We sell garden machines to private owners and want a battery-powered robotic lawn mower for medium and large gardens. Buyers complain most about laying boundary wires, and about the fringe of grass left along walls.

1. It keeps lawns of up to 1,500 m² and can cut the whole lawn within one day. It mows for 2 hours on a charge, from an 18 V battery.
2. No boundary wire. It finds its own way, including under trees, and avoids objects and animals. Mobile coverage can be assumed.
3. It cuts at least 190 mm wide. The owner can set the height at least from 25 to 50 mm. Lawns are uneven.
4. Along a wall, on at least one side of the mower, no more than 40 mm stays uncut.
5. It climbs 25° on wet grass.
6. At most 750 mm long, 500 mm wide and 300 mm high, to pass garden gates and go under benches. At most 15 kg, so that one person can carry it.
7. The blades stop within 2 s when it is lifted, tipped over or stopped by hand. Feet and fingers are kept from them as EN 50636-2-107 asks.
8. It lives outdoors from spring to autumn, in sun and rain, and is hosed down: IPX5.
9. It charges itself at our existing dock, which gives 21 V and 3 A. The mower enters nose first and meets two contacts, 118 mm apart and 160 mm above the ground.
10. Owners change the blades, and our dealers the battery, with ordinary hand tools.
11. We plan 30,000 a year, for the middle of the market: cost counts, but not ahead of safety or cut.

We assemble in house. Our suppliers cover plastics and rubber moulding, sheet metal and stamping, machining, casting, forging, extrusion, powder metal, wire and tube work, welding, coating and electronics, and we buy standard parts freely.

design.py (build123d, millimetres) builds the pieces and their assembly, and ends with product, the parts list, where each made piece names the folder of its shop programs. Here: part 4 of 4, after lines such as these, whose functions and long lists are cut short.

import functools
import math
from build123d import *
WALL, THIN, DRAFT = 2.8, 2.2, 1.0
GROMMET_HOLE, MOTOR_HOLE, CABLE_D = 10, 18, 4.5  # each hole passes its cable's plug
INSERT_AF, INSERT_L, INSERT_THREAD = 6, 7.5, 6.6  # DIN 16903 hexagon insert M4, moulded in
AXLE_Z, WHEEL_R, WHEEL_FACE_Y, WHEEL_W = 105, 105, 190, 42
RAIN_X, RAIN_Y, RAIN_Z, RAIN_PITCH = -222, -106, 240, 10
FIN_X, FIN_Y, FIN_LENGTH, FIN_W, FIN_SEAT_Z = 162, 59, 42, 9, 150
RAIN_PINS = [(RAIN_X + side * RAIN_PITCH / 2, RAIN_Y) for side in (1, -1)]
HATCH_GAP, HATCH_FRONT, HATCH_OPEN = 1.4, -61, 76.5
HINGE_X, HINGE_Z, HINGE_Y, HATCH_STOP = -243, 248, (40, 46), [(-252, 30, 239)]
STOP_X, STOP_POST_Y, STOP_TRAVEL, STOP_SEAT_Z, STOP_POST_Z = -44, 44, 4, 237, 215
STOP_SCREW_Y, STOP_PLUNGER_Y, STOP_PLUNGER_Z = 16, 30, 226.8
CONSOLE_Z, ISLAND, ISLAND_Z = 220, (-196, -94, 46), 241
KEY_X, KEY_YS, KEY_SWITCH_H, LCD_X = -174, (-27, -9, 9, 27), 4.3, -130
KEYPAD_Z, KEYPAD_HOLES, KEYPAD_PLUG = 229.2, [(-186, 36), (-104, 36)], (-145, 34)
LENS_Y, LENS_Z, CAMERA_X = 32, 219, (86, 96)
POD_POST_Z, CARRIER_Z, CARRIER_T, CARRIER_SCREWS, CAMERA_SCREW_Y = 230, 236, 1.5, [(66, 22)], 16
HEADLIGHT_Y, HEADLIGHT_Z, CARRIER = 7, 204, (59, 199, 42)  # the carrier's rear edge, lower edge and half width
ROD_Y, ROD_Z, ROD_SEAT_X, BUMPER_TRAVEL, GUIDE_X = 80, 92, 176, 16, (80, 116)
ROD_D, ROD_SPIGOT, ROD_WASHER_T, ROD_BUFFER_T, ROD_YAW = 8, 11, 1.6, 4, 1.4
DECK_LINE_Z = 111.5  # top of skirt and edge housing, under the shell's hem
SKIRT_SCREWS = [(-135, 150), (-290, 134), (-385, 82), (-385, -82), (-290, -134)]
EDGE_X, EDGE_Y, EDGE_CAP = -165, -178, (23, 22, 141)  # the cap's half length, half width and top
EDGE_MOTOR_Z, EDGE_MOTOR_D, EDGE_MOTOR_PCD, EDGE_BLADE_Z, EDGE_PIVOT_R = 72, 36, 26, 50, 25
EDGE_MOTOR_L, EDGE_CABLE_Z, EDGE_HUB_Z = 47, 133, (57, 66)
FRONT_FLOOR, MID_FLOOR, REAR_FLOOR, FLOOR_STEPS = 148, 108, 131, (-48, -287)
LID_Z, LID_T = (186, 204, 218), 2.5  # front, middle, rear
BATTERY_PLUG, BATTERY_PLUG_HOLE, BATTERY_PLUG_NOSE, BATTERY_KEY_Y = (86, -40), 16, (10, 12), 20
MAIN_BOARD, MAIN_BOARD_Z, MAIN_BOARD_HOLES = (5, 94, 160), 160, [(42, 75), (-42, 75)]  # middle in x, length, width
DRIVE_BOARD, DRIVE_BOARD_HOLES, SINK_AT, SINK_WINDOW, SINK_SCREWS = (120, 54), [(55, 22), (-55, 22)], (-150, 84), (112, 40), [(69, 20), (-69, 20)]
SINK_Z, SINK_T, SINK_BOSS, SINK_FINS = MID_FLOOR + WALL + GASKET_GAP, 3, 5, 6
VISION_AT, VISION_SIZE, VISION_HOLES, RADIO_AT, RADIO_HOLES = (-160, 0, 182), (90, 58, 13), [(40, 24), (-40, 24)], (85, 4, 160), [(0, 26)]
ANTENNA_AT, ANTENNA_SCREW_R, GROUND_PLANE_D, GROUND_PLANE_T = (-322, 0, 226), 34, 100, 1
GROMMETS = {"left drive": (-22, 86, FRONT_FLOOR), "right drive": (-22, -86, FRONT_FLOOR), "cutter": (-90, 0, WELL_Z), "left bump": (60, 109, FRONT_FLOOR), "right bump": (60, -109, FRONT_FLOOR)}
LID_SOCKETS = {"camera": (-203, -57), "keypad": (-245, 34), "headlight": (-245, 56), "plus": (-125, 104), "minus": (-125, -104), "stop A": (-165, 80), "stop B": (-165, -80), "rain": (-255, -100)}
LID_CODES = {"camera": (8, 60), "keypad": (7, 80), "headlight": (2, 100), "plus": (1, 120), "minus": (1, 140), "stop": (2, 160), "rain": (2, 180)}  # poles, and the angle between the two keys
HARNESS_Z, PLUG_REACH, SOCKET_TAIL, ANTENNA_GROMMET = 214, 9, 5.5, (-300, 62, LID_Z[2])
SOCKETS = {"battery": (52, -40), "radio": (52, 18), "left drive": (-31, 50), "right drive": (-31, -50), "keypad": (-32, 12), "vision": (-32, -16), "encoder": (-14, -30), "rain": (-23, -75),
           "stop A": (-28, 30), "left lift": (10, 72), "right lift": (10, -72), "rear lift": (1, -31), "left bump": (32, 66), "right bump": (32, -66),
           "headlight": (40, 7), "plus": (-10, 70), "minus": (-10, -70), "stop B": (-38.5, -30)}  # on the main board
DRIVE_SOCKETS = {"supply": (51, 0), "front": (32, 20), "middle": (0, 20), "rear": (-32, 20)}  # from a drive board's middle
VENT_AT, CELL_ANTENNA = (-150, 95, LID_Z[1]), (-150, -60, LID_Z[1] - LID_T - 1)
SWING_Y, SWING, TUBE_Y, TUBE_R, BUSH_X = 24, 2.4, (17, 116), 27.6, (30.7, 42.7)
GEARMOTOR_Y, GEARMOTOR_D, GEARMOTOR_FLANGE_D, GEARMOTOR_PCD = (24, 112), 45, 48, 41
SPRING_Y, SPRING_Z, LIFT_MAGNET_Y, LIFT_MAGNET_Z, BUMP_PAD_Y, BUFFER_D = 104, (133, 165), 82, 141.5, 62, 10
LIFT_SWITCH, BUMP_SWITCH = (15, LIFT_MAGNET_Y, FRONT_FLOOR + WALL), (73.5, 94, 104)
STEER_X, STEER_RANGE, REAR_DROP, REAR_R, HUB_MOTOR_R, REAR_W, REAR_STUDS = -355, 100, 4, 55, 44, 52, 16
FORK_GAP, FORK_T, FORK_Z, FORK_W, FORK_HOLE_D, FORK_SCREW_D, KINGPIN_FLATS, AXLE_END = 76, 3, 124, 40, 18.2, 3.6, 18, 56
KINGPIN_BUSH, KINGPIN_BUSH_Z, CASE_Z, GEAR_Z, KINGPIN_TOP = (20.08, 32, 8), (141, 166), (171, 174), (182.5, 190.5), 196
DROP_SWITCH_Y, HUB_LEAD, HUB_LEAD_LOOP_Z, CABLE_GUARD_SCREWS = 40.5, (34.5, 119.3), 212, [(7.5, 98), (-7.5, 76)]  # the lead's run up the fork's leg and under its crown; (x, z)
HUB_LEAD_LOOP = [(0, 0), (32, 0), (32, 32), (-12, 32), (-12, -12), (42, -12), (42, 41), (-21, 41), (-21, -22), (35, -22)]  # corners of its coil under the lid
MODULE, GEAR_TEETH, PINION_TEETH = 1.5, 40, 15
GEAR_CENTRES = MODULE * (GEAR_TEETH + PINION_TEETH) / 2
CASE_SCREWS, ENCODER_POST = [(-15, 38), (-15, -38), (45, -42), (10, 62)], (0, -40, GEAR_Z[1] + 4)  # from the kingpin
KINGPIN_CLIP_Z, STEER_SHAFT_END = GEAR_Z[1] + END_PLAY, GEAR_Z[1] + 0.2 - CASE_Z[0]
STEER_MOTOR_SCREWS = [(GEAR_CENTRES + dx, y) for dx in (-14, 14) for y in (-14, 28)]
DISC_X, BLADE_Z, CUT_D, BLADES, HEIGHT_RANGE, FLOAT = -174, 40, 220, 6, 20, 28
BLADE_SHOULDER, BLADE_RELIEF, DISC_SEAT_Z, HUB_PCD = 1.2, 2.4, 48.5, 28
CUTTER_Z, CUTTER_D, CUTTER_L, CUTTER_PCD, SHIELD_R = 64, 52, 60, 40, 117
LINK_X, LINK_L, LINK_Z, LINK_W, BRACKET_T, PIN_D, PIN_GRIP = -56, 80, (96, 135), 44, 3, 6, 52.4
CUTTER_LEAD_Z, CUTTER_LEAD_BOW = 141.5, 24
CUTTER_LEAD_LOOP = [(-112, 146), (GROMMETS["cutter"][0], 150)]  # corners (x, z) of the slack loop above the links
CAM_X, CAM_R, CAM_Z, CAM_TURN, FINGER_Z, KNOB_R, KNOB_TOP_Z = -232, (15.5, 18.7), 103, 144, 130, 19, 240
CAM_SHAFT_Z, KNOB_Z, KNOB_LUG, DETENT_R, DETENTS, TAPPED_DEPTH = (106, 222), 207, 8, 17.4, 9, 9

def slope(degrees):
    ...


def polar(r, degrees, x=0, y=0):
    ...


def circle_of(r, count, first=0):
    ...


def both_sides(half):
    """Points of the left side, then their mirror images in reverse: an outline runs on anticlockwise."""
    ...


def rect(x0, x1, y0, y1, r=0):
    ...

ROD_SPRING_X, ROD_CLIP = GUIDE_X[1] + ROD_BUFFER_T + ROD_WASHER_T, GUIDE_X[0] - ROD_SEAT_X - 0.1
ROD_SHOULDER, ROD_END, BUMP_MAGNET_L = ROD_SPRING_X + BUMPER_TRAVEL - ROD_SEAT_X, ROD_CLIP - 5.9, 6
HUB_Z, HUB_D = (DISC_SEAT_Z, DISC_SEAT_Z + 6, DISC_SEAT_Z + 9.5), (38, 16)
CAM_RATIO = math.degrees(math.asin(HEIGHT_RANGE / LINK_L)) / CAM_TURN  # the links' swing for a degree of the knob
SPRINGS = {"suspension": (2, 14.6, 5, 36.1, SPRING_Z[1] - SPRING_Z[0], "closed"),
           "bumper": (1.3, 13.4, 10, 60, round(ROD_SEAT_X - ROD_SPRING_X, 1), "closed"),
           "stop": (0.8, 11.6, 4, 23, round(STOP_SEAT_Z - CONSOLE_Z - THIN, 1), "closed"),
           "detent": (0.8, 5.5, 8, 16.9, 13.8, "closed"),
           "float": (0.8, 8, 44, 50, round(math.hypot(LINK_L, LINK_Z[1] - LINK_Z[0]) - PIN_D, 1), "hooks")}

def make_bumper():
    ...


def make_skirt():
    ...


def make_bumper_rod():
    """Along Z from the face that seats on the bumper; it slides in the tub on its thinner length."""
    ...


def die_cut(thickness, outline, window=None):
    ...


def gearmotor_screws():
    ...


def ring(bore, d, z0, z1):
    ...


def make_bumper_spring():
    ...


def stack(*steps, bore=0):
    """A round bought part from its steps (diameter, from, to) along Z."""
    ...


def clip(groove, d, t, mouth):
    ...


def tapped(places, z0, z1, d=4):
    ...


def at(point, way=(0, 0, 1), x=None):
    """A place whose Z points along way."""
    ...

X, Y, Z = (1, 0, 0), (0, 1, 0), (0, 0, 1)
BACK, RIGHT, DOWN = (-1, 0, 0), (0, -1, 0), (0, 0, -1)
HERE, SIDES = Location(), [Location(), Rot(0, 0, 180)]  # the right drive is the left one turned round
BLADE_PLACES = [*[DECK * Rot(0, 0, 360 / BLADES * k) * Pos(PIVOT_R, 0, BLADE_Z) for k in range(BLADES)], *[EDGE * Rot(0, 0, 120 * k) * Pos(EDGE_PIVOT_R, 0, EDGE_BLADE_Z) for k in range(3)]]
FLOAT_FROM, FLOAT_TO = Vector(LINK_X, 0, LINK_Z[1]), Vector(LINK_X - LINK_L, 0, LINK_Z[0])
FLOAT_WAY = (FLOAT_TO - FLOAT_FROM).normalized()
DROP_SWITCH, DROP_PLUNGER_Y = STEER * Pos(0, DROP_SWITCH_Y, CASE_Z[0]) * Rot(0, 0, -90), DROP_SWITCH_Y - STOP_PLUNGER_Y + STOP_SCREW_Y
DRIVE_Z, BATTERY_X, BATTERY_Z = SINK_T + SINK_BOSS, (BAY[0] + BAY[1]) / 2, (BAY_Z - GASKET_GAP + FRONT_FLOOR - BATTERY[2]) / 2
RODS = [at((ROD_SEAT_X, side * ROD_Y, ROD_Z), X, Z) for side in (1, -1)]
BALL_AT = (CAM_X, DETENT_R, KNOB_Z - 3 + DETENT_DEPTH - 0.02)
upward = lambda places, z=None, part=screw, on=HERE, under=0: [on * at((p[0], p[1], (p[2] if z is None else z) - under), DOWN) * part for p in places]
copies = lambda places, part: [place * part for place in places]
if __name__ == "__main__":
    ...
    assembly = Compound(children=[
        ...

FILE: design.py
        at((CAMERA_X[0], 0, HEADLIGHT_Z), X, Y) * die_cut(6, rect(-40, 40, -3, 3, 1)),  # Headlight-1
        # bumper and skirt
        HERE * make_bumper(),  # Bumper-1
        *copies(RODS, make_bumper_rod()),  # Bumper rod
        *copies([p * Pos(0, 0, -SPRINGS["bumper"][4]) for p in RODS], make_bumper_spring()),  # Bumper spring
        *copies([p * Pos(0, 0, GUIDE_X[1] + ROD_BUFFER_T - ROD_SEAT_X) for p in RODS], ring(8.4, 16, 0, ROD_WASHER_T)),  # Bumper washer
        *copies([p * Pos(0, 0, GUIDE_X[1] - ROD_SEAT_X) for p in RODS], ring(8.4, 18, 0, ROD_BUFFER_T)),  # Bumper buffer
        *copies([p * Pos(0, 0, ROD_CLIP - 0.95) for p in RODS], clip(7, 14, 0.9, 5.8)),  # Bumper clip
        *copies([p * Pos(0, 0, ROD_END - BUMP_MAGNET_L) for p in RODS], stack((6, 0, BUMP_MAGNET_L))),  # Bump magnet
        HERE * make_skirt(),  # Skirt-1
        *upward(SKIRT_SCREWS, DECK_LINE_Z - WALL),  # Skirt screw
    ])

    GREY, DARK, BLACK, STEEL = "#8d8c90 paint", "#3d3c3e plastic", "#222223 plastic", "stainless steel"
    made = {
        "Shell": ("PC-ABS", GREY), "Top panel": ("ASA", DARK), "Hatch": ("PC", "#4b494d plastic"), "Tail trim": ("ASA", BLACK), "Console": ("ASA", BLACK), "Stop button": ("ASA", "#b22e2a plastic"),
        "Keypad cover": ("ASA", BLACK), "Key mat": ("silicone", "grey rubber"), "Pod cap": ("PC-ABS", GREY), "Pod body": ("PC-ABS", "#6d6c70 paint"), "Pod face": ("ASA", BLACK), "Pod window": ("PC", "clear"), "Headlight lens": ("PC", "#8a8c90 plastic"),
        "Camera carrier": ("aluminium 5052-H32", "black anodised aluminium"), "Charging fin": ("PA6-GF30", DARK), "Charging contact": ("brass C260", "nickel"), "Rain sensor pin": ("stainless steel 304", STEEL),
        "Bumper": ("PP", BLACK), "Bumper rod": ("stainless steel 304", STEEL), "Skirt": ("PP", BLACK), "Edge housing": ("PP-GF30", BLACK), "Edge guard": ("PP-GF30", BLACK), "Edge motor cap": ("PP", BLACK), "Edge disc": ("PA6-GF30", BLACK),
        "Tub": ("PP-GF30", BLACK), "Lid": ("ABS", DARK), "Lid gasket": ("silicone", "#d9d9d0 rubber"), "Battery cover": ("PP-GF30", BLACK), "Battery gasket": ("foam", "black foam"), "Battery pad": ("foam", "grey foam"),
        "Heat sink": ("aluminium A380", "aluminium"), "Heat sink gasket": ("foam", "black foam"), "Heat saddle": ("aluminium 1050-H14", "aluminium"), "Ground plane": ("aluminium 5052-H32", "aluminium"),
        "Main board": ("FR4", "green"), "Drive board": ("FR4", "green"), "Keypad board": ("FR4", "green"),
        "Swing arm": ("PA6-GF30", DARK), "Axle cover": ("PP-GF30", BLACK), "Wheel shaft": ("stainless steel 303", STEEL), "Bearing spacer": ("stainless steel 303", STEEL),
        "Wheel hub": ("sintered stainless steel", STEEL), "Rim": ("PP-GF30", "#d9642a plastic"), "Front tyre": ("TPE", "black rubber"), "Wheel cover": ("ASA", BLACK), "Hub cap": ("PP", BLACK),
        "Fork": ("stainless steel 304", STEEL), "Kingpin": ("stainless steel 304", STEEL), "Rear tyre": ("rubber NR", "black rubber"), "Steering case": ("PA6-GF30", DARK),
        "Steering gear": ("acetal (POM)", "white plastic"), "Steering pinion": ("sintered steel", "steel"), "Kingpin bush": ("sintered bronze", "bronze"), "Cable guard": ("PA6-GF30", BLACK),
        "Link bracket": ("stainless steel 304", STEEL), "Float link": ("PA6-GF30", DARK), "Link pin": ("stainless steel 304", STEEL), "Motor cup": ("PP-GF30", BLACK), "Deck shield": ("PP-GF30", BLACK),
        "Disc hub": ("sintered stainless steel", STEEL), "Cutter disc": ("PA6-GF30", BLACK), "Blade": ("stainless steel 420", STEEL), "Blade screw": ("stainless steel 304", STEEL),
        "Height cam": ("acetal (POM)", "white plastic"), "Cam shaft": ("stainless steel 303", STEEL), "Height knob": ("acetal (POM)", "#d9642a plastic"),
        **{f"{name.capitalize()} spring": ("stainless steel 304", STEEL) for name in SPRINGS}}
    standard = {
        "TAPPING 4.2x13": ["Axle cover screw", "Brush screw", "Steering case screw", "Bracket screw", "Edge housing screw", "Heat sink screw", "Battery cover screw", "Lid screw", "Shell screw", "Panel screw", "Console screw", "Skirt screw",
                           "Stop button screw"],
        "TAPPING 2.9x9.5": ["Wheel cover screw", "Edge cap screw", "Main board screw", "Module screw", "Antenna screw", "Fin screw", "Keypad screw", "Carrier screw", "Hatch catch screw", "Cable guard screw"],
        "TAPPING 2.9x13": ["Encoder screw", "Lift sensor screw", "Bump sensor screw", "Stop switch screw", "Rear lift switch screw"],
        "TAPPING 3.5x50": ["Pod screw", "Edge guard screw"], "ISO4762 M4x10, thread lock": ["Gearmotor screw"], "ISO7045 M4x10, thread lock": ["Steering motor screw", "Cutter motor screw", "Shaft screw", "Cam shaft screw"], "ISO7045 M4x8, thread lock": ["Disc screw"],
        "ISO7045 M3x6, thread lock": ["Edge motor screw", "Drive board screw", "Camera screw", "Vision computer screw"], "ISO7045 M3x8, thread lock": ["Saddle screw"],
        "ISO7089 M8": ["Wheel washer", "Bumper washer"], "ISO7040 M8": ["Wheel nut"], "ISO7089 M10": ["Axle washer"], "ISO7040 M10": ["Axle nut"],
        "DIN6799 5": ["Link pin clip", "Cam shaft clip"], "DIN6799 7": ["Bumper clip"], "BALL 6": ["Detent ball"], "MAGNET 6x3": ["Lift magnet", "Hatch magnet"], f"MAGNET 6x{BUMP_MAGNET_L}": ["Bump magnet"],
        "BEARING 6001-2RS": ["Wheel bearing inner ring", "Wheel bearing outer ring"], "ORING 37x2": ["Steering O-ring"], "ORING 12x2": ["Chimney O-ring"]}

    def unit(name, material, finish, grams, **more):
        return {"bought": name, "material": material, "finish": finish, "grams": grams, **more}

    def shaft_end(end):
        return tapped([(0, 0)], end, end - 11)

    WHEEL_MOTOR = "sealed brushless planetary gear motor 18 V 25 W, 90:1, 4 N m, 41 rpm, with Hall encoder"
    HUB_MOTOR = "sealed brushless geared hub motor 18 V 20 W, 10:1, 2 N m, 80 rpm, with Hall encoder"
    STEER_MOTOR = "brushless worm gear motor 18 V 8 W, 75:1, 1 N m, 55 rpm, with Hall encoder"
    CUTTER_MOTOR, EDGE_MOTOR_NAME = "sealed brushless motor 18 V 70 W, 0.3 N m, 2300 rpm, with Hall encoder", "sealed brushless motor 18 V 25 W, 0.06 N m, 4000 rpm, with Hall encoder"
    ENCODER = "off-axis absolute magnetic encoder 3.3 V, 36 mm bore"
    STOP_SWITCH = "sealed plunger switch IP67 24 V 0.5 A with lead, normally closed, opens after 1.5 mm, 5 mm travel"
    LIFT_SWITCH_NAME = STOP_SWITCH + ", long plunger"
    rubber = lambda name, grams: unit(name, "rubber EPDM", "black rubber", grams)
    units = {
        "Wheel gearmotor": unit(WHEEL_MOTOR, "steel", "zinc steel", 620, threads=tapped(gearmotor_screws(), 0, -8)), "Wheel gearmotor output": unit(WHEEL_MOTOR, "steel", "steel", 26),
        "Hub motor stator": unit(HUB_MOTOR, "steel", "zinc steel", 520, threads=[{"male": True, "d": 10, "pitch": 1.5, "from": [0, 0, end * 30], "to": [0, 0, end * AXLE_END]} for end in (1, -1)]),
        "Hub motor shell": unit(HUB_MOTOR, "aluminium", "black paint", 430),
        "Steering gearmotor": unit(STEER_MOTOR, "zinc", "zinc steel", 340, threads=tapped([(x - GEAR_CENTRES, y) for x, y in STEER_MOTOR_SCREWS], 0, -8)),
        "Steering gearmotor output": unit(STEER_MOTOR, "steel", "steel", 12, threads=shaft_end(STEER_SHAFT_END)),
        "Cutter motor": unit(CUTTER_MOTOR, "steel", "zinc steel", 560, threads=tapped(circle_of(CUTTER_PCD / 2, 4, 45), 0, -8)),
        "Cutter motor rotor": unit(CUTTER_MOTOR, "steel", "steel", 12, threads=shaft_end(CUTTER_Z - HUB_Z[0] - 0.3)),
        "Edge motor": unit(EDGE_MOTOR_NAME, "steel", "zinc steel", 200, threads=tapped(circle_of(EDGE_MOTOR_PCD / 2, 3, -90), 0, -6, 3)),
        "Edge motor rotor": unit(EDGE_MOTOR_NAME, "steel", "steel", 12, threads=shaft_end(EDGE_MOTOR_Z - EDGE_HUB_Z[0] - 0.3)),
        "Steering encoder ring": unit(ENCODER, "ferrite", "dark grey plastic", 4), "Steering encoder head": unit("read head of an absolute magnetic encoder 3.3 V", "PA6", "black plastic", 4),
        "Lift sensor": unit("potted linear Hall sensor 3.3 V, 40 mT, with lead", "PA6", "black plastic", 3), "Bump sensor": unit("potted Hall switch 3.3 V, releases at 7 mT, with lead", "PA6", "black plastic", 3),
        "Stop switch": unit(STOP_SWITCH, "PA6", "black plastic", 3), "Stop switch plunger": unit(STOP_SWITCH, "acetal (POM)", "white plastic", 0.1),
        "Rear lift switch": unit(LIFT_SWITCH_NAME, "PA6", "black plastic", 3), "Rear lift switch plunger": unit(LIFT_SWITCH_NAME, "acetal (POM)", "white plastic", 0.1),
        "Battery": unit("lithium-ion battery pack 5S2P 18 V 7 Ah with protection board, thermistor, fuse and blind-mate socket", "ABS", "#27415f plastic", 720),
        "Battery connector": rubber("sealed floating blind-mate battery plug 2-pole 30 A, push-in, for a 16 mm hole, with lead and XT30", 8),
        "Blade insert": unit("DIN 16903 closed hexagon insert M4, to be moulded in", "brass C360", "brass", 1.2, threads=tapped([(0, 0)], 0, INSERT_THREAD)),
        "Vision computer": unit("vision computer module 10 TOPS 5 V 6 W with Wi-Fi, Bluetooth and heat spreader", "aluminium", "aluminium", 110, threads=tapped(both_sides(VISION_HOLES), 0, 5, 3)),
        "Radio module": unit("RTK receiver and 4G modem module 5 V 1.5 W", "FR4", "tin", 22), "Satellite antenna": unit("active multi-band GNSS antenna, sealed", "ASA", "white plastic", 90),
        "Cellular antenna": unit("self-adhesive 4G antenna 80 x 18", "FR4", "black plastic", 3), "Display": unit("LCD module 128 x 64 3.3 V with cover glass", "glass", "#1c2a26 plastic", 18),
        "Camera module": unit("sealed stereo and time-of-flight camera module 5 V 2 W", "aluminium", "black paint", 45, threads=tapped([(side * CAMERA_SCREW_Y, 0) for side in (1, -1)], 0, 8, 3) +
                              [{"male": False, "d": 12, "pitch": 0.5, "from": [side * LENS_Y, 0, 10], "to": [side * LENS_Y, 0, 5]} for side in (1, -1)]),
        "Camera lens": unit("M12 wide-angle lens", "glass", "#12626e plastic", 5, threads=[{"male": True, "d": 12, "pitch": 0.5, "from": [0, 0, 0], "to": [0, 0, -4]}]),
        "Headlight": unit("potted LED light bar 18 V 2 W", "aluminium", "white plastic", 8), "Thermal pad": unit("self-adhesive thermal gap pad 94 x 12 x 2.4, silicone-free", "rubber", "#8fb3d9 rubber", 7),
        "Wheel brush": unit("wheel cleaning strip brush, nylon bristles", "PA6", "black plastic", 3), "Vent": unit("self-adhesive membrane vent on a polyester ring, 19 mm", "PET", "white plastic", 0.3),
        "Swing bush": unit("flanged polymer plain bush 10 x 12 x 12", "acetal (POM)", "#d8d2b0 plastic", 1),
        "Wheel shaft seal": unit("rotary shaft lip seal 16 x 28 x 5", "rubber NBR", "black rubber", 4), "Kingpin seal": unit("rotary shaft lip seal 24 x 32 x 4", "rubber NBR", "black rubber", 3),
        "Suspension buffer": rubber("push-in rubber buffer, 3 high, for a 10 mm seat", 0.3), "Bumper buffer": rubber("rubber buffer washer 8.4 x 18 x 4", 1), "Kingpin cable seal": rubber("cable sealing plug for a 14 mm bore", 2),
        "Tub grommet": rubber("sealing grommet IP67 for a 4.5 mm cable, an 18 mm hole and a 2.8 mm wall", 2), "Sensor grommet": rubber("sealing grommet IP67 for a 3 mm cable, a 10 mm hole and a 2.8 mm wall", 1),
        "Wire grommet": rubber("sealing grommet IP67 for a 3 mm cable, a 10 mm hole and a 2.5 mm wall", 1),
        **{f"{code.capitalize()} socket": rubber(f"sealed push-in bulkhead socket IP67 4 A with lead, {poles}-pole, keys at {angle} degrees, for a 10 mm hole", 2) for code, (poles, angle) in LID_CODES.items()},
        **{f"{code.capitalize()} plug": unit(f"sealed elbow plug IP67 4 A, {poles}-pole, keys at {angle} degrees", "PA6", "black plastic", 2) for code, (poles, angle) in LID_CODES.items()},
        "Hinge pin": unit("ISO 8740 grooved pin 3 x 24", "stainless steel 303", STEEL, 1.3),
        "Kingpin circlip": unit("retaining clip DIN 471 20 x 1.2", "spring steel", "blackened steel", 2),
        "Shaft washer": unit("ISO 7093 large washer M4", "stainless steel 304", STEEL, 1), "Stop washer": unit("ISO 7093 large washer M4", "stainless steel 304", STEEL, 1)}
    pieces = {**{name: {"folder": name.lower().replace(" ", "_"), "material": material, "finish": finish} for name, (material, finish) in made.items()},
              **{name: {"bought": part} for part, names in standard.items() for name in names}, **units}
    pieces["Detent ball"]["material"] = "stainless steel 420"
    pieces["Blade screw"]["threads"] = [{"male": True, "d": 4, "pitch": 0.7, "from": [0, 0, BLADE_RELIEF], "to": [0, 0, BLADE_SHOULDER + 6]}]

    def each(name, first, last=None):
        """Copies first to last of a piece; with one number, the first so many."""
        return [f"{name}-{k}" for k in range(first if last else 1, (last or first) + 1)]

    def put(names, way=None, travel=40, **more):
        return {"put": [names] if isinstance(names, str) else names, **({"from": list(way), "travel": travel} if way else {}), **more}

    def group(name, *steps):
        return {"group": name, "steps": list(steps)}

    def bearing_of(name, k):
        return [f"{name} bearing inner ring-{k}", f"{name} bearing outer ring-{k}"]

    def drive_group(k, out, inward):
        return group(f"drive {k}", put(f"Swing arm-{k}"), put(bearing_of("Wheel", k), inward, 130), put(f"Wheel shaft-{k}", inward, 180), put(f"Bearing spacer-{k}", out, 60), put(bearing_of("Wheel", k + 2), out, 50),
                     put(f"Bearing spacer-{k + 2}", out), put(f"Wheel shaft seal-{k}", out), put([f"Wheel gearmotor-{k}", f"Wheel gearmotor output-{k}"], inward, 120), put(each("Gearmotor screw", 4 * k - 3, 4 * k), out, 60),
                     put(f"Lift magnet-{k}", Z, 10), put(f"Swing bush-{2 * k - 1}", X if k == 1 else BACK, 20), put(f"Swing bush-{2 * k}", BACK if k == 1 else X, 20))

    def wheel_steps(k, out, inward):
        # the rim is moulded round the hub and the tyre onto the rim, not pushed on
        return [group(f"wheel {k}", put(f"Wheel hub-{k}"), put(f"Rim-{k}", out, 50), put(f"Front tyre-{k}", out, 50), put(f"Wheel cover-{k}", out, 30), put(each("Wheel cover screw", 5 * k - 4, 5 * k), inward)),
                put(f"@wheel {k}", out, 60), put(f"Wheel washer-{k}", out, 20), put(f"Wheel nut-{k}", out, 20), put(f"Hub cap-{k}", out, 10)]

    def blade_steps(first, last):
        # the disc is moulded round its inserts
        return [put(each("Blade insert", first, last), DOWN, 10), put(each("Blade", first, last), DOWN, 10), put(each("Blade screw", first, last), DOWN, 15)]

    def on_the_lid(half):
        return [f"{name.split()[0].capitalize()} {half}-{2 if name.endswith('B') else 1}" for name in LID_SOCKETS]

    # Each grommet rides on its lead, behind the plug: the plug goes through the hole, the grommet is pushed home, and the motor or sensor follows at once.
    order = [
        put("Tub-1"), put("Battery connector-1", DOWN, 100), put(each("Suspension buffer", 2), DOWN, 10), put(each("Sensor grommet", 2), DOWN, 10), put(each("Bump sensor", 2), DOWN), put(each("Bump sensor screw", 2), DOWN),
        # steering and rear wheel
        group("steering", put("Steering case-1"), put("Kingpin bush-1", DOWN, 20), put("Kingpin seal-1", DOWN, 10), put("Kingpin bush-2", Z, 20),
              put(["Rear lift switch-1", "Rear lift switch plunger-1"], DOWN, 20), put("Rear lift switch screw-1", DOWN, 20),
              put(["Steering gearmotor-1", "Steering gearmotor output-1"], DOWN, 50), put(each("Steering motor screw", 4), Z, 20), put("Steering pinion-1", Z, 20), put("Shaft washer-1", Z, 10), put("Shaft screw-1", Z, 20)),
        put("Steering O-ring-1", Z), put("@steering", Z, 70), put(each("Steering case screw", 4), Z),
        group("rear wheel", put(["Hub motor stator-1", "Hub motor shell-1"]), put("Rear tyre-1", Y, 80)),
        group("fork", put("Fork-1"), put("Kingpin-1", Z, 10), put("@rear wheel", DOWN, 80), put("Axle washer-1", Y, 20), put("Axle nut-1", Y, 20), put("Axle washer-2", RIGHT, 20), put("Axle nut-2", RIGHT, 20),
              put("Cable guard-1", path=[[0, -3.5, -0.8], [40, 0, 0]]), put(each("Cable guard screw", 2), Y, 20)),
        put("@fork", DOWN, 100), put("Steering gear-1", Z), put("Kingpin circlip-1", in_place="opened"),  # spread with pliers and slid down to its groove
        put("Steering encoder ring-1", Z, 10), put("Kingpin cable seal-1", Z, 15), put("Steering encoder head-1", Z, 10), put("Encoder screw-1", Z, 15),
        # cutting deck
        group("deck", put("Motor cup-1"), put(["Cutter motor-1", "Cutter motor rotor-1"], Z, 110), put("Float spring-1", X, 30), put("Float link-1", X, 30), put("Float link-2", Z, 30), put("Link bracket-1", X, 30), put(each("Link pin", 4), Y, 60),
              put(each("Link pin clip", 4), X, 12)),
        put("Tub grommet-3", DOWN, 10), put("@deck", DOWN, 130), put(each("Bracket screw", 2), DOWN, 80),
        # front drives: the tub lies on its back until the axle cover is screwed on
        drive_group(1, Y, RIGHT), drive_group(2, RIGHT, Y), group("axle cover", put("Axle cover-1"), put(each("Suspension buffer", 3, 4), Z)),
        put(each("Tub grommet", 2), DOWN, 10), put(each("Suspension spring", 2), DOWN, 60), put("@drive 1", DOWN, 90), put("@drive 2", DOWN, 90), put("@axle cover", DOWN, 60), put(each("Axle cover screw", 8), DOWN, 60),
        group("cam", put("Cam shaft-1"), put("Height cam-1", DOWN, 20), put("Cam shaft screw-1", DOWN, 20), put("Cam shaft clip-1", BACK, 12)), put("@cam", DOWN, 130),
        put("Deck shield-1", DOWN, 30), put(each("Cutter motor screw", 4), DOWN, 20), put("Disc hub-1", DOWN, 20), put("Shaft washer-2", DOWN, 10), put("Shaft screw-2", DOWN, 20),
        # wheels and edge cutter, whose cable is plugged in before the lid goes on
        group("edge", put("Edge housing-1"), put(["Edge motor-1", "Edge motor rotor-1"], Z, 70), put(each("Edge motor screw", 3), DOWN, 30), put("Edge motor cap-1", Z, 20), put(each("Edge cap screw", 2), DOWN, 70)),
        put(each("Wheel brush", 2), DOWN, 60), put(each("Brush screw", 2), DOWN, 60), *wheel_steps(1, Y, RIGHT), *wheel_steps(2, RIGHT, Y),
        put("Tub grommet-4", RIGHT, 10), put("@edge", DOWN, 110), put(each("Edge housing screw", 4), DOWN, 70),
        # electronics and lid
        *[group(f"sink {k}", put(f"Heat sink-{k}"), put(f"Heat sink gasket-{k}", DOWN, 20), put(f"Thermal pad-{k}", Z, 10)) for k in (1, 2)],
        put("@sink 1", Z, 70), put("@sink 2", Z, 70), put(each("Heat sink screw", 8), Z, 60), put(each("Drive board", 2), Z, 60),
        put(each("Drive board screw", 8), Z, 60), put(each("Lift sensor", 2), Z), put(each("Lift sensor screw", 2), Z), put(["Main board-1", "Radio module-1"], Z),
        group("vision", put("Heat saddle-1"), put("Vision computer-1", Z, 20), put(each("Vision computer screw", 4), DOWN, 70)), put("@vision", Z, 90), put(each("Saddle screw", 4), Z, 90),
        put(each("Main board screw", 4) + each("Module screw", 2), Z), put(["Lid gasket-1", "Chimney O-ring-1"], Z),
        group("lid", put("Lid-1"), put(on_the_lid("socket") + ["Wire grommet-1", "Vent-1"], Z, 10), put("Cellular antenna-1", DOWN, 50), put("Ground plane-1", Z, 10), put("Satellite antenna-1", Z, 10),
              put(each("Antenna screw", 3), Z, 15)),
        put("@lid", Z, 80), put(each("Lid screw", 17), Z, 60), put("Detent spring-1", Z, 25), put("Detent ball-1", Z, 10), put("Height knob-1", Z, 30), put("Cam shaft screw-2", Z, 30),
        # the top
        group("console", put("Console-1"), put(["Display-1", "Key mat-1"], DOWN, 30), put("Keypad board-1", DOWN, 20), put(each("Keypad screw", 4), DOWN, 20),
              group("keypad cover", put("Keypad cover-1"), put(["Wire grommet-2", "Vent-2"], DOWN, 10)), put("@keypad cover", DOWN, 10),
              *[put([f"Stop switch-{k}", f"Stop switch plunger-{k}"], DOWN, 15) for k in (1, 2)], put(each("Hatch catch screw", 2), Z, 15),
              put(each("Stop switch screw", 2), DOWN, 15), put(each("Stop spring", 2), Z), put("Stop button-1", Z, 50), group("hatch", put("Hatch-1"), put(each("Hatch magnet", 2), DOWN, 15)),
              put(each("Stop washer", 2), DOWN, 10), put(each("Stop button screw", 2), DOWN, 15), put("@hatch", Z, 30), put("Hinge pin-1", Y, 30), put("Hinge pin-2", RIGHT, 30)),
        group("camera", put("Camera carrier-1"), put(["Camera module-1", "Headlight-1"], X, 20), put(each("Camera screw", 2), BACK, 35), put(each("Camera lens", 2), X, 10)),
        group("pod face", put("Pod face-1"), put("Pod window-1", BACK, 10), put("Headlight lens-1", BACK, 10)),
        group("pod", put("Pod cap-1"), put("@camera", DOWN, 30), put(each("Carrier screw", 2), DOWN, 45), put("Pod body-1", DOWN, 50), put("@pod face", X, 50)),
        group("panel", put("Top panel-1"), put("@console", DOWN, 60), put(each("Console screw", 4), DOWN, 20), put("@pod", Z, 60), put(each("Pod screw", 4), DOWN, 60)),
        *[group(f"fin {k}", put(f"Charging contact-{k}"), put(f"Charging fin-{k}", BACK, 45)) for k in (1, 2)],  # the fin is moulded round its contact
        group("shell", put("Shell-1"), put("Tail trim-1", X, 60), put(each("Rain sensor pin", 2), Z, 20), put("@fin 1", DOWN, 60), put("@fin 2", DOWN, 60), put(each("Fin screw", 4), DOWN),
              put("@panel", Z, 80), put(each("Panel screw", 6), DOWN)),
        put(on_the_lid("plug"), Z, 10), put("@shell", Z, 150), put(each("Shell screw", 6), DOWN, 100),
        # skirt, bumper, battery and blades
        put("Skirt-1", DOWN, 110), put(each("Skirt screw", 5), DOWN, 80),
        group("bumper", put("Bumper-1"), put(each("Bumper rod", 2), BACK, 30), put(each("Bump magnet", 2), BACK, 10), put(each("Bumper spring", 2), BACK, 120), put(each("Bumper washer", 2), BACK, 60),
              put(each("Bumper buffer", 2), BACK, 60)), put("@bumper", X, 130), put(each("Bumper clip", 2), DOWN, 20),
        group("battery", put("Battery-1"), put("Battery pad-1", Z, 10), put("Battery pad-2", DOWN, 10)), put("@battery", DOWN, 90), group("battery cover", put("Battery cover-1"), put("Battery gasket-1", Z, 10)), put("@battery cover", DOWN, 20),
        put(each("Battery cover screw", 4), DOWN, 20),
        group("disc", put("Cutter disc-1"), *blade_steps(1, 6)), put("@disc", DOWN, 30), put(each("Disc screw", 3), DOWN, 20),
        group("edge disc", put("Edge disc-1"), *blade_steps(7, 9)), put("@edge disc", DOWN, 30), put("Shaft washer-3", DOWN, 20), put("Shaft screw-3", DOWN, 20),
        put("Edge guard-1", DOWN, 60), put(each("Edge guard screw", 4), DOWN, 60)]

    SIDE_NAMES = {1: "left", 2: "right"}
    bodies = {"chassis": ["Tub-1"]}
    for k, side in SIDE_NAMES.items():
        bodies[f"{side} arm"] = [f"{name}-{k}" for name in ("Swing arm", "Wheel gearmotor", "Wheel shaft seal", "Lift magnet")] + each("Gearmotor screw", 4 * k - 3, 4 * k) + [f"Wheel bearing outer ring-{n}" for n in (k, k + 2)]
        bodies[f"{side} wheel"] = ([f"{name}-{k}" for name in ("Wheel shaft", "Wheel gearmotor output", "Wheel hub", "Rim", "Front tyre", "Wheel cover", "Wheel washer", "Wheel nut", "Hub cap")] +
                                   each("Wheel cover screw", 5 * k - 4, 5 * k) + [f"{name}-{n}" for name in ("Wheel bearing inner ring", "Bearing spacer") for n in (k, k + 2)])
    bodies.update({
        "fork": ["Kingpin-1", "Fork-1", "Kingpin cable seal-1", "Steering gear-1", "Kingpin circlip-1", "Steering encoder ring-1", "Hub motor stator-1", "Cable guard-1", *each("Cable guard screw", 2), *each("Axle washer", 2), *each("Axle nut", 2)],
        "pinion": ["Steering gearmotor output-1", "Steering pinion-1", "Shaft washer-1", "Shaft screw-1"], "rear wheel": ["Hub motor shell-1", "Rear tyre-1"],
        "lower link": ["Float link-1"], "upper link": ["Float link-2"],
        "deck": ["Motor cup-1", "Deck shield-1", "Cutter motor-1", *each("Cutter motor screw", 4), *each("Link pin", 3, 4), *each("Link pin clip", 3, 4)],
        "disc": ["Cutter motor rotor-1", "Disc hub-1", "Cutter disc-1", "Shaft washer-2", "Shaft screw-2", *each("Disc screw", 3), *each("Blade screw", 6), *each("Blade insert", 6)],
        "edge disc": ["Edge motor rotor-1", "Edge disc-1", "Shaft washer-3", "Shaft screw-3", *each("Blade screw", 7, 9), *each("Blade insert", 7, 9)],
        **{f"blade {k}": [f"Blade-{k}"] for k in range(1, len(BLADE_PLACES) + 1)},
        "knob": ["Cam shaft-1", "Height cam-1", "Cam shaft clip-1", "Height knob-1", *each("Cam shaft screw", 2)], "detent": ["Detent ball-1"],
        "bumper": ["Bumper-1", *each("Bumper rod", 2), *each("Bumper clip", 2), *each("Bump magnet", 2)],
        "stop button": ["Stop button-1", *each("Stop washer", 2), *each("Stop button screw", 2)], **{f"plunger {k}": [f"Stop switch plunger-{k}"] for k in (1, 2)},
        "rear lift plunger": ["Rear lift switch plunger-1"], "hatch": ["Hatch-1", *each("Hatch magnet", 2)]})

    def to(host, how, *names):
        return [[name, host, how] for name in names]

    joins = [*[j for k in (1, 2) for j in (
        *to(f"Swing arm-{k}", "press", f"Wheel bearing outer ring-{k}", f"Wheel bearing outer ring-{k + 2}", f"Wheel shaft seal-{k}"), [f"Lift magnet-{k}", f"Swing arm-{k}", "glue"],
        [f"Rim-{k}", f"Wheel hub-{k}", "overmould"], [f"Front tyre-{k}", f"Rim-{k}", "overmould"], [f"Hub cap-{k}", f"Wheel cover-{k}", "snap"], [f"Charging fin-{k}", f"Charging contact-{k}", "overmould"], [f"Bump magnet-{k}", f"Bumper rod-{k}", "glue"],
        *to(f"Heat sink-{k}", "glue", f"Heat sink gasket-{k}", f"Thermal pad-{k}"))],  # these, the battery's pads, vent and cellular antenna stick by their own adhesive backs
        *to("Steering case-1", "press", *each("Kingpin bush", 2), "Kingpin seal-1"), ["Kingpin-1", "Fork-1", "weld"], ["Kingpin cable seal-1", "Kingpin-1", "press"], ["Kingpin circlip-1", "Kingpin-1", "clamp"],
        ["Steering encoder ring-1", "Steering gear-1", "press"], ["Rear tyre-1", "Hub motor shell-1", "glue"],
        *[j for socket, mate in zip(on_the_lid("socket"), on_the_lid("plug")) for j in to(socket, "press", "Lid-1", mate)],  # each plug latches, and comes out by hand
        *[["Cutter disc-1" if k <= BLADES else "Edge disc-1", f"Blade insert-{k}", "overmould"] for k in range(1, len(BLADE_PLACES) + 1)],
        ["Battery connector-1", "Tub-1", "press"], ["Keypad cover-1", "Console-1", "weld"], ["Vent-2", "Keypad cover-1", "glue"],
        *to("Tub-1", "press", *each("Suspension buffer", 2)), *to("Axle cover-1", "press", *each("Suspension buffer", 3, 4)), *to("Battery-1", "glue", *each("Battery pad", 2)),
        ["Vent-1", "Lid-1", "glue"], ["Cellular antenna-1", "Lid-1", "glue"], ["Tail trim-1", "Shell-1", "glue"], *to("Shell-1", "glue", *each("Rain sensor pin", 2)), *to("Console-1", "press", *each("Hinge pin", 2)),
        ["Display-1", "Console-1", "glue"], *to("Hatch-1", "glue", *each("Hatch magnet", 2)), *to("Pod face-1", "glue", "Pod window-1", "Headlight lens-1"), ["Headlight-1", "Camera carrier-1", "glue"],
        *to("Bumper-1", "press", *each("Bumper rod", 2))]

    def joint(name, on, moves, point, axis, span=None, kind="hinge", **more):
        return {"name": name, "type": kind, "on": on, "moves": moves, "at": [round(v, 3) for v in point], "axis": list(axis), **({"range": span if isinstance(span, dict) else list(span)} if span else {}), **more}

    LINK_RANGE = [round(math.degrees(math.asin(rise / LINK_L)), 1) for rise in (-HEIGHT_RANGE, FLOAT)]
    # The mower's weight holds the kingpin up against its lower bush; with the tail lifted, the rear wheel sinks, and its gear opens the rear lift switch.
    # The hatch is held by the hand while open, and by its two magnets when shut
    joints = [*[j for side, way in (("left", 1), ("right", -1)) for j in (
        joint(f"{side} suspension", "chassis", f"{side} arm", (0, way * SWING_Y, AXLE_Z), (way, 0, 0), (-SWING, SWING), lifted=True), joint(f"{side} wheel", f"{side} arm", f"{side} wheel", (0, way * WHEEL_FACE_Y, AXLE_Z), Y))],
        joint("steering", "chassis", "fork", (STEER_X, 0, KINGPIN_BUSH_Z[0]), Z, {"turn": [-STEER_RANGE, STEER_RANGE], "slide": [-REAR_DROP, 0]}, "turn-slide", lifted=True, holds_by="load"),
        joint("rear lift switch", "chassis", "rear lift plunger", (STEER_X, DROP_PLUNGER_Y, CASE_Z[0]), DOWN, (0, 5), "slide"), joint("steering pinion", "chassis", "pinion", (STEER_X + GEAR_CENTRES, 0, GEAR_Z[0]), Z),
        joint("rear wheel", "fork", "rear wheel", (STEER_X, 0, REAR_R), Y),
        joint("deck float", "chassis", "lower link", (LINK_X, 0, LINK_Z[0]), Y, LINK_RANGE), joint("upper link", "chassis", "upper link", (LINK_X, 0, LINK_Z[1]), Y), joint("deck level", "lower link", "deck", FLOAT_TO, Y),
        joint("cutter", "deck", "disc", (DISC_X, 0, CUTTER_Z), Z), joint("edge cutter", "chassis", "edge disc", (EDGE_X, EDGE_Y, EDGE_MOTOR_Z), Z),
        *[joint(f"blade {k + 1}", "disc" if k < BLADES else "edge disc", f"blade {k + 1}", place.position, Z) for k, place in enumerate(BLADE_PLACES)],
        joint("cutting height", "chassis", "knob", (CAM_X, 0, KNOB_Z), Z, (-CAM_TURN, CAM_TURN), holds_by=["Detent ball-1", "Height knob-1"]), joint("detent", "chassis", "detent", BALL_AT, DOWN, (0, 1.2), "slide"),
        joint("bumper", "chassis", "bumper", (GUIDE_X[1], ROD_Y, ROD_Z), BACK, (0, BUMPER_TRAVEL), "slide"), joint("stop button", "chassis", "stop button", (STOP_X, STOP_POST_Y, CONSOLE_Z), DOWN, (0, STOP_TRAVEL), "slide"),
        *[joint(f"stop switch {k}", "chassis", f"plunger {k}", (STOP_X, way * STOP_PLUNGER_Y, CONSOLE_Z), DOWN, (0, 5), "slide") for k, way in ((1, 1), (2, -1))],
        joint("hatch", "chassis", "hatch", (HINGE_X, 0, HINGE_Z), RIGHT, (0, HATCH_OPEN), holds_by="hand")]
    stops = [{"joint": name, "at": value, "between": pair} for name, value, *pair in (
        *[stop for k, side in SIDE_NAMES.items() for stop in ((f"{side} suspension", SWING, f"Swing arm-{k}", f"Suspension buffer-{k}"), (f"{side} suspension", -SWING, f"Swing arm-{k}", f"Suspension buffer-{k + 2}"))],
        *[("steering.turn", way * STEER_RANGE, "Steering gear-1", "Steering case-1") for way in (1, -1)], ("steering.slide", 0, "Kingpin-1", "Kingpin bush-1"), ("steering.slide", -REAR_DROP, "Steering gear-1", "Kingpin bush-2"),
        ("cutting height", -CAM_TURN, "Height knob-1", "Lid-1"), ("cutting height", CAM_TURN, "Height knob-1", "Lid-1"), ("bumper", 0, "Bumper clip-1", "Tub-1"), ("bumper", BUMPER_TRAVEL, "Bumper rod-1", "Bumper washer-1"),
        ("stop button", 0, "Stop washer-1", "Console-1"), ("stop button", STOP_TRAVEL, "Stop button-1", "Console-1"), ("hatch", 0, "Hatch magnet-1", "Hatch catch screw-1"), ("hatch", HATCH_OPEN, "Hatch-1", "Console-1"))]

    springs = [{"copy": copy, "from": ["chassis", list(start)], "to": [body, list(end)]} for copy, start, body, end in (
        *[s for k, way in ((1, 1), (2, -1)) for s in (
            (f"Suspension spring-{k}", (0, way * SPRING_Y, SPRING_Z[1]), f"{SIDE_NAMES[k]} arm", (0, way * SPRING_Y, SPRING_Z[0])),
            (f"Bumper spring-{k}", (ROD_SEAT_X - SPRINGS["bumper"][4], way * ROD_Y, ROD_Z), "bumper", (ROD_SEAT_X, way * ROD_Y, ROD_Z)),
            (f"Stop spring-{k}", (STOP_X, way * STOP_POST_Y, CONSOLE_Z + THIN), "stop button", (STOP_X, way * STOP_POST_Y, STOP_SEAT_Z)))],
        ("Detent spring-1", (*BALL_AT[:2], KNOB_Z - 18), "detent", (*BALL_AT[:2], KNOB_Z - 18 + SPRINGS["detent"][4])),
        ("Float spring-1", FLOAT_FROM + FLOAT_WAY * (PIN_D / 2), "deck", FLOAT_TO - FLOAT_WAY * (PIN_D / 2)))]
    drives = [{"joint": name, "by": by, "rated": rated, "peak": peak, "speed": speed} for name, rated, peak, speed, *by in (
        *[(f"{side} wheel", 4, 8, 246, f"Wheel gearmotor-{k}", f"Wheel gearmotor output-{k}") for k, side in SIDE_NAMES.items()],
        ("rear wheel", 2, 4, 469, "Hub motor stator-1", "Hub motor shell-1"), ("steering.turn", 2.5, 5, 120, "Steering gearmotor-1", "Steering gearmotor output-1"),
        ("cutter", 0.3, 0.4, 13800, "Cutter motor-1", "Cutter motor rotor-1"), ("edge cutter", 0.06, 0.12, 24000, "Edge motor-1", "Edge motor rotor-1"))]

    def lead(d, *corners, finish="black rubber"):
        """A cable through corners (x, y, z) or (x, y, z, body), bent at a little over three diameters."""
        points, on, through = [Vector(c[:3]) for c in corners], [(*c, "chassis")[3] for c in corners], []
        for k, p in enumerate(points):
            ways = [(b - a).normalized() for a, b in zip(points[max(k - 1, 0):k + 1], points[max(k - 1, 0) + 1:k + 2])]
            reach = 3.1 * d * slope(ways[0].get_angle(ways[-1]) / 2)
            through += [[on[k], [round(v, 2) for v in p + way * reach * step], [round(v, 3) for v in way]] for way, step in zip(ways, (-1, 1))]
        return {"d": d, "finish": finish, "through": through}

    def plug(name, z):
        """Down from height z into a socket of the main board."""
        return [(*SOCKETS[name], z), (*SOCKETS[name], MAIN_BOARD_Z + 1.6)]

    def drive_plug(way, name, z):
        x, y = SINK_AT[0] + DRIVE_SOCKETS[name][0], way * SINK_AT[1] + DRIVE_SOCKETS[name][1]
        return [(x, y, z), (x, y, SINK_Z + DRIVE_Z + 1.6)]

    def via(grommet, *heights):
        return [(*grommet[:2], z) for z in heights]

    def over_lid(name, *corners, rise=0):
        """On at the harness's height through corners (x, y), into the elbow plug on the lid."""
        x, y = LID_SOCKETS[name]
        return [(*c, HARNESS_Z + rise) for c in (*corners, (x + PLUG_REACH, y))]

    def under_lid(name, z):
        return via(LID_SOCKETS[name], LID_Z[1] - SOCKET_TAIL, z)

    SIDE_ENTRY, RADIO_X, VISION_X = MAIN_BOARD_Z + 4.5, RADIO_AT[0] - 14, VISION_AT[0] + 43
    # Supply rails
    #   18 V pack (5S2P, 21 V full, 25 A fuse) -> blind-mate plug -> battery cable -> main board. The dock charges it at 21 V, 3 A through the two fin contacts, a fuse and a blocking diode.
    #   Two 18 V drive rails, 10.5 A at most each: a MOSFET, a changeover relay (16 A at 24 V DC) and a 15 A fuse in series -> one cable (supply and CAN) to each drive board.
    #     The two stop switches in series open both MOSFETs and drop both relays, with no controller in the way. A dropped relay lays its rail on a 1.2 ohm resistor, which brakes the motors through the bridges' diodes.
    #     The controller reads each rail before every start, and so finds a welded contact or a shorted MOSFET.
    #   5 V, 3 A, from the main board's converter: vision computer (which feeds the camera), radio module, relays. 3.3 V, 0.2 A: controller, inertial sensor, keypad, display and sensors.
    #     The power key or the dock starts the converter, and the controller holds it on. Switched off, all rails are dead, and the pack gives under 0.1 mA.
    #   3.3 V, 0.1 A, from each drive board's converter: its controller and CAN transceiver. 5 V, 30 mA, from each commutator chip: the Hall sensors of its motor.
    # Drivers: three three-phase MOSFET bridges on each drive board, limited to 2.5, 6.2 and 3.3 A, which brake by shorting the windings; each motor cable holds three phases and five Hall wires.
    #   Left board: steering (1 A peak), cutter (6.2 A), left wheel (3.2 A). Right board: hub motor (2.3 A), edge cutter (3.3 A), right wheel (3.2 A).
    #   The controllers hold steering and edge cutter to their lower peaks by capping the duty at each speed.
    # Inputs of the main board, each with its own cable: steering encoder, two front lift sensors, rear lift switch, two bump sensors, rain pins, two stop switches, keypad with display. It switches the headlight.
    #   A wheel that hangs for 0.2 s means lifted, and stops both cutters: a front wheel within 1 mm of its droop stop, or the rear wheel sunk by 2 mm.
    #   That holds at any tilt. Slopes over 15 degrees, which can unload an uphill front wheel, are mown straight up and down; over 35 degrees the tilt itself stops the cutters.
    #   A bump sensor lets go of its magnet after 2 mm of the bumper's 16; the springs and the braking wheels take the mower's 1.3 J in the rest, before the rubber buffers.
    # Each lead from the shell ends in a plug on the lid that fits only its own socket, and is long enough to be plugged in sight, with the shell held 150 mm up. The lid comes off forward in the same way.
    #   The hub motor's contacts go into their plug after its cable is threaded through the kingpin. Under the lid that cable lies in a loose flat coil of two turns, which winds and unwinds as the wheel steers.
    #   The cutter's cable is tied to the cup's upper link pin, and bows out sideways from there with slack for the deck's whole travel.
    cables = [
        lead(CABLE_D, *via(BATTERY_PLUG, FRONT_FLOOR + WALL + 1.5, 168), (*SOCKETS["battery"], SIDE_ENTRY), finish="red rubber"),
        *[c for side, way, pole, stop in (("left", 1, "plus", "stop A"), ("right", -1, "minus", "stop B")) for c in (
            lead(3, *[(x, way * y, z) for x, y, z in ((FIN_X - 2, FIN_Y, 139), (138, FIN_Y, 139), (138, FIN_Y, 168), (104, 74, 182), (58, 96, 197), (20, 100, 210))], *over_lid(pole, (-30, LID_SOCKETS[pole][1]))),
            lead(3, *under_lid(pole, 185), *plug(pole, 185)),
            lead(3, (STOP_X - 4.5, way * 26, HARNESS_Z), *over_lid(stop, (-80, way * 26), (-80, way * 58), (-10, way * 58), (-10, LID_SOCKETS[stop][1]))),
            lead(3, *under_lid(stop, 178), (-75, way * 56, 178), (-56, way * 30, 178), *plug(stop, 178)),
            lead(CABLE_D, *plug(f"{side} drive", 188)[::-1], *drive_plug(way, "supply", 188), finish="red rubber"),
            lead(CABLE_D, (-8, way * GEARMOTOR_Y[0], 110, f"{side} arm"), (-8, way * 3, 110, f"{side} arm"), (-22, way * 3, 140), *via(GROMMETS[f"{side} drive"], 131, 168), *drive_plug(way, "front", 168)),
            lead(3, (LIFT_SWITCH[0] + 5, way * LIFT_MAGNET_Y, 153), (31, way * LIFT_MAGNET_Y, 153), (31, way * LIFT_MAGNET_Y, 178), *plug(f"{side} lift", 178)),
            lead(3, *[(BUMP_SWITCH[0], way * (BUMP_SWITCH[1] + dy), BUMP_SWITCH[2] - 2) for dy in (5, 15)], *via(GROMMETS[f"{side} bump"], 120, 178), *plug(f"{side} bump", 178)))],
        lead(CABLE_D, (DISC_X, 0, CUTTER_Z + CUTTER_L, "deck"), (DISC_X, 0, CUTTER_LEAD_Z, "deck"), (DISC_X + 44, 0, CUTTER_LEAD_Z, "deck"),
             *[(x, CUTTER_LEAD_BOW, z, "upper link") for x, z in CUTTER_LEAD_LOOP], *via(GROMMETS["cutter"], 158, 193), *drive_plug(1, "middle", 193)),
        lead(CABLE_D, (STEER_X + GEAR_CENTRES + 17.5, 76, 155), (STEER_X + 80, 76, 155), *drive_plug(1, "rear", 155)),
        lead(CABLE_D, *[(STEER_X, y, z, "fork") for y, z in ((HUB_LEAD[0], REAR_R + 7.5), HUB_LEAD, (0, HUB_LEAD[1]))], *[(STEER_X + x, y, HUB_LEAD_LOOP_Z) for x, y in HUB_LEAD_LOOP], (-270, -64, 185), *drive_plug(-1, "rear", 185)),
        lead(3, *[(STEER_X + x, y, z) for x, y, z in ((4.5, DROP_SWITCH_Y + 2, 168.5), (22, DROP_SWITCH_Y + 2, 166), (22, 76, 162), (22, 76, 181.5))], (-280, 48, 181.5), (-50, 48, 181.5), *plug("rear lift", 181.5)),
        lead(CABLE_D, (EDGE_X, EDGE_Y - 6, EDGE_MOTOR_Z + EDGE_MOTOR_L), (EDGE_X, EDGE_Y - 6, EDGE_CABLE_Z), (EDGE_X, -101, EDGE_CABLE_Z), (EDGE_X, -101, 166), *drive_plug(-1, "middle", 166)),
        lead(3, *via((STEER_X, ENCODER_POST[1] - 5), ENCODER_POST[2] + 2), (STEER_X, -58, ENCODER_POST[2] + 2), (-325, -58, 184), (-270, -36, 184), (-230, -36, 194), *plug("encoder", 194)),
        lead(3, (VISION_X, -14, 192), *plug("vision", 192)), lead(3, (RADIO_X, SOCKETS["radio"][1], SIDE_ENTRY), (*SOCKETS["radio"], SIDE_ENTRY)),
        lead(3, (CAMERA_X[0], 0, LENS_Z), (62, 0, LENS_Z), *over_lid("camera", (36, -5), (-160, -5), (-160, LID_SOCKETS["camera"][1]))),
        lead(3, *under_lid("camera", 187), (-96, LID_SOCKETS["camera"][1], 187), (-96, -7, 187), (VISION_X, -7, 190)),
        lead(3, (CAMERA_X[0], HEADLIGHT_Y, HEADLIGHT_Z), (62, HEADLIGHT_Y, HEADLIGHT_Z), *over_lid("headlight", (36, 4), (-170, 4), (-170, LID_SOCKETS["headlight"][1]))),
        lead(3, *under_lid("headlight", 189), (-100, LID_SOCKETS["headlight"][1], 189), (-15, 4, 189), (10, 7, 176), *plug("headlight", 176)),
        lead(3, *via(KEYPAD_PLUG, KEYPAD_Z, 206.5), (-70, KEYPAD_PLUG[1], 206.5), (-70, 14, 206.5), (-190, 14, 206.5), *over_lid("keypad", (-215, LID_SOCKETS["keypad"][1]))),
        lead(3, *under_lid("keypad", 185), (-84, 34, 185), (-62, 12, 185), *plug("keypad", 185)),
        lead(1, (LCD_X + 12, 0, ISLAND_Z - THIN - 3.5), (LCD_X + 12, 0, KEYPAD_Z + 1.6), finish="orange plastic"),
        *[lead(1.4, (x, y, RAIN_Z - 12), *over_lid("rain", (x, y), (x + 14, y - 7), (-138, y - 7), (-138, LID_SOCKETS["rain"][1]), rise=rise)) for (x, y), rise in zip(RAIN_PINS, (0.8, -0.8))],
        lead(3, *under_lid("rain", 178), (-60, -92, 178), *plug("rain", 178)),
        lead(3, (*polar(29, 70, *ANTENNA_AT[:2]), 231.5), *via(ANTENNA_GROMMET, 231.5, 185), (-260, 42, 185), (-10, 42, 185), (20, 38, 177), (40, 34, 177), (RADIO_X, 28, SIDE_ENTRY)),
        lead(1.4, (-120, *CELL_ANTENNA[1:]), (-120, CELL_ANTENNA[1], 193), (-20, -48, 193), (0, -46, 192), (20, -30, 176), (40, -20, 176), (RADIO_X, -10, SIDE_ENTRY))]

    product = {
        "name": "Robotic lawn mower", "yearly": 30000, "pieces": pieces, "bodies": bodies, "joins": joins, "joints": joints, "stops": stops, "springs": springs, "drives": drives, "cables": cables, "order": order,
        "loops": [{"between": ["deck", "upper link"], "at": [LINK_X - LINK_L, 0, LINK_Z[1]], "axis": list(Y)}],
        "couples": [{"follows": "steering pinion", "drive": "steering.turn", "ratio": -GEAR_TEETH / PINION_TEETH, "between": ["Steering pinion-1", "Steering gear-1"]},
                    # no gearing: the deck's finger lies on the cam by its weight, and is free to rise off it
                    {"follows": "deck float", "drive": "cutting height", "ratio": round(CAM_RATIO, 5), "between": ["Motor cup-1", "Height cam-1"]}],
        "limbs": [{"name": f"key {k + 1}", "of": "Key mat-1", "box": [[KEY_X - 5.9, y - 5.9, KEYPAD_Z + 2], [KEY_X + 5.9, y + 5.9, ISLAND_Z + 2]], "at": [KEY_X - 5.9, y, ISLAND_Z - THIN - 0.4], "axis": list(Y), "range": [0, 5]}
                  for k, y in enumerate(KEY_YS)],
        "followers": [{"joint": "detent", "between": ["Detent ball-1", "Height knob-1"], "toward": -1}, {"joint": "rear lift switch", "between": ["Rear lift switch plunger-1", "Steering gear-1"], "toward": -1},
                      *[{"joint": f"stop switch {k}", "between": [f"Stop switch plunger-{k}", "Stop button-1"], "toward": -1} for k in (1, 2)]],
        "rolls": {"along": list(X), "wheels": [["left wheel", "Front tyre-1"], ["right wheel", "Front tyre-2"], ["rear wheel", "Rear tyre-1"]]},
        "show": [{"move": {"hatch": 70}, "seconds": 0.7}, {"move": {"cutting height": -108}, "seconds": 0.8}, {"move": {"hatch": 0}, "seconds": 0.5},
                 {"move": {"roll": 600, "cutter": -2160, "edge cutter": -2880}, "seconds": 1.6, "steady": True},
                 {"move": {"roll": 800, "steering.turn": 60, "left suspension": 2, "cutter": -3600, "edge cutter": -4680}, "seconds": 1.1, "steady": True},
                 {"move": {"roll": 1000, "steering.turn": -60, "left suspension": 0, "right suspension": 2, "cutter": -5040, "edge cutter": -6480}, "seconds": 1.1, "steady": True},
                 {"move": {"steering.turn": 0, "right suspension": 0, "stop button": STOP_TRAVEL}, "seconds": 0.6}],
        "spec": {"size": [680, 438, 260], "grams": 13100, "volts": 18, "watts": 45, "ip": 45, "run_hours": 2}}
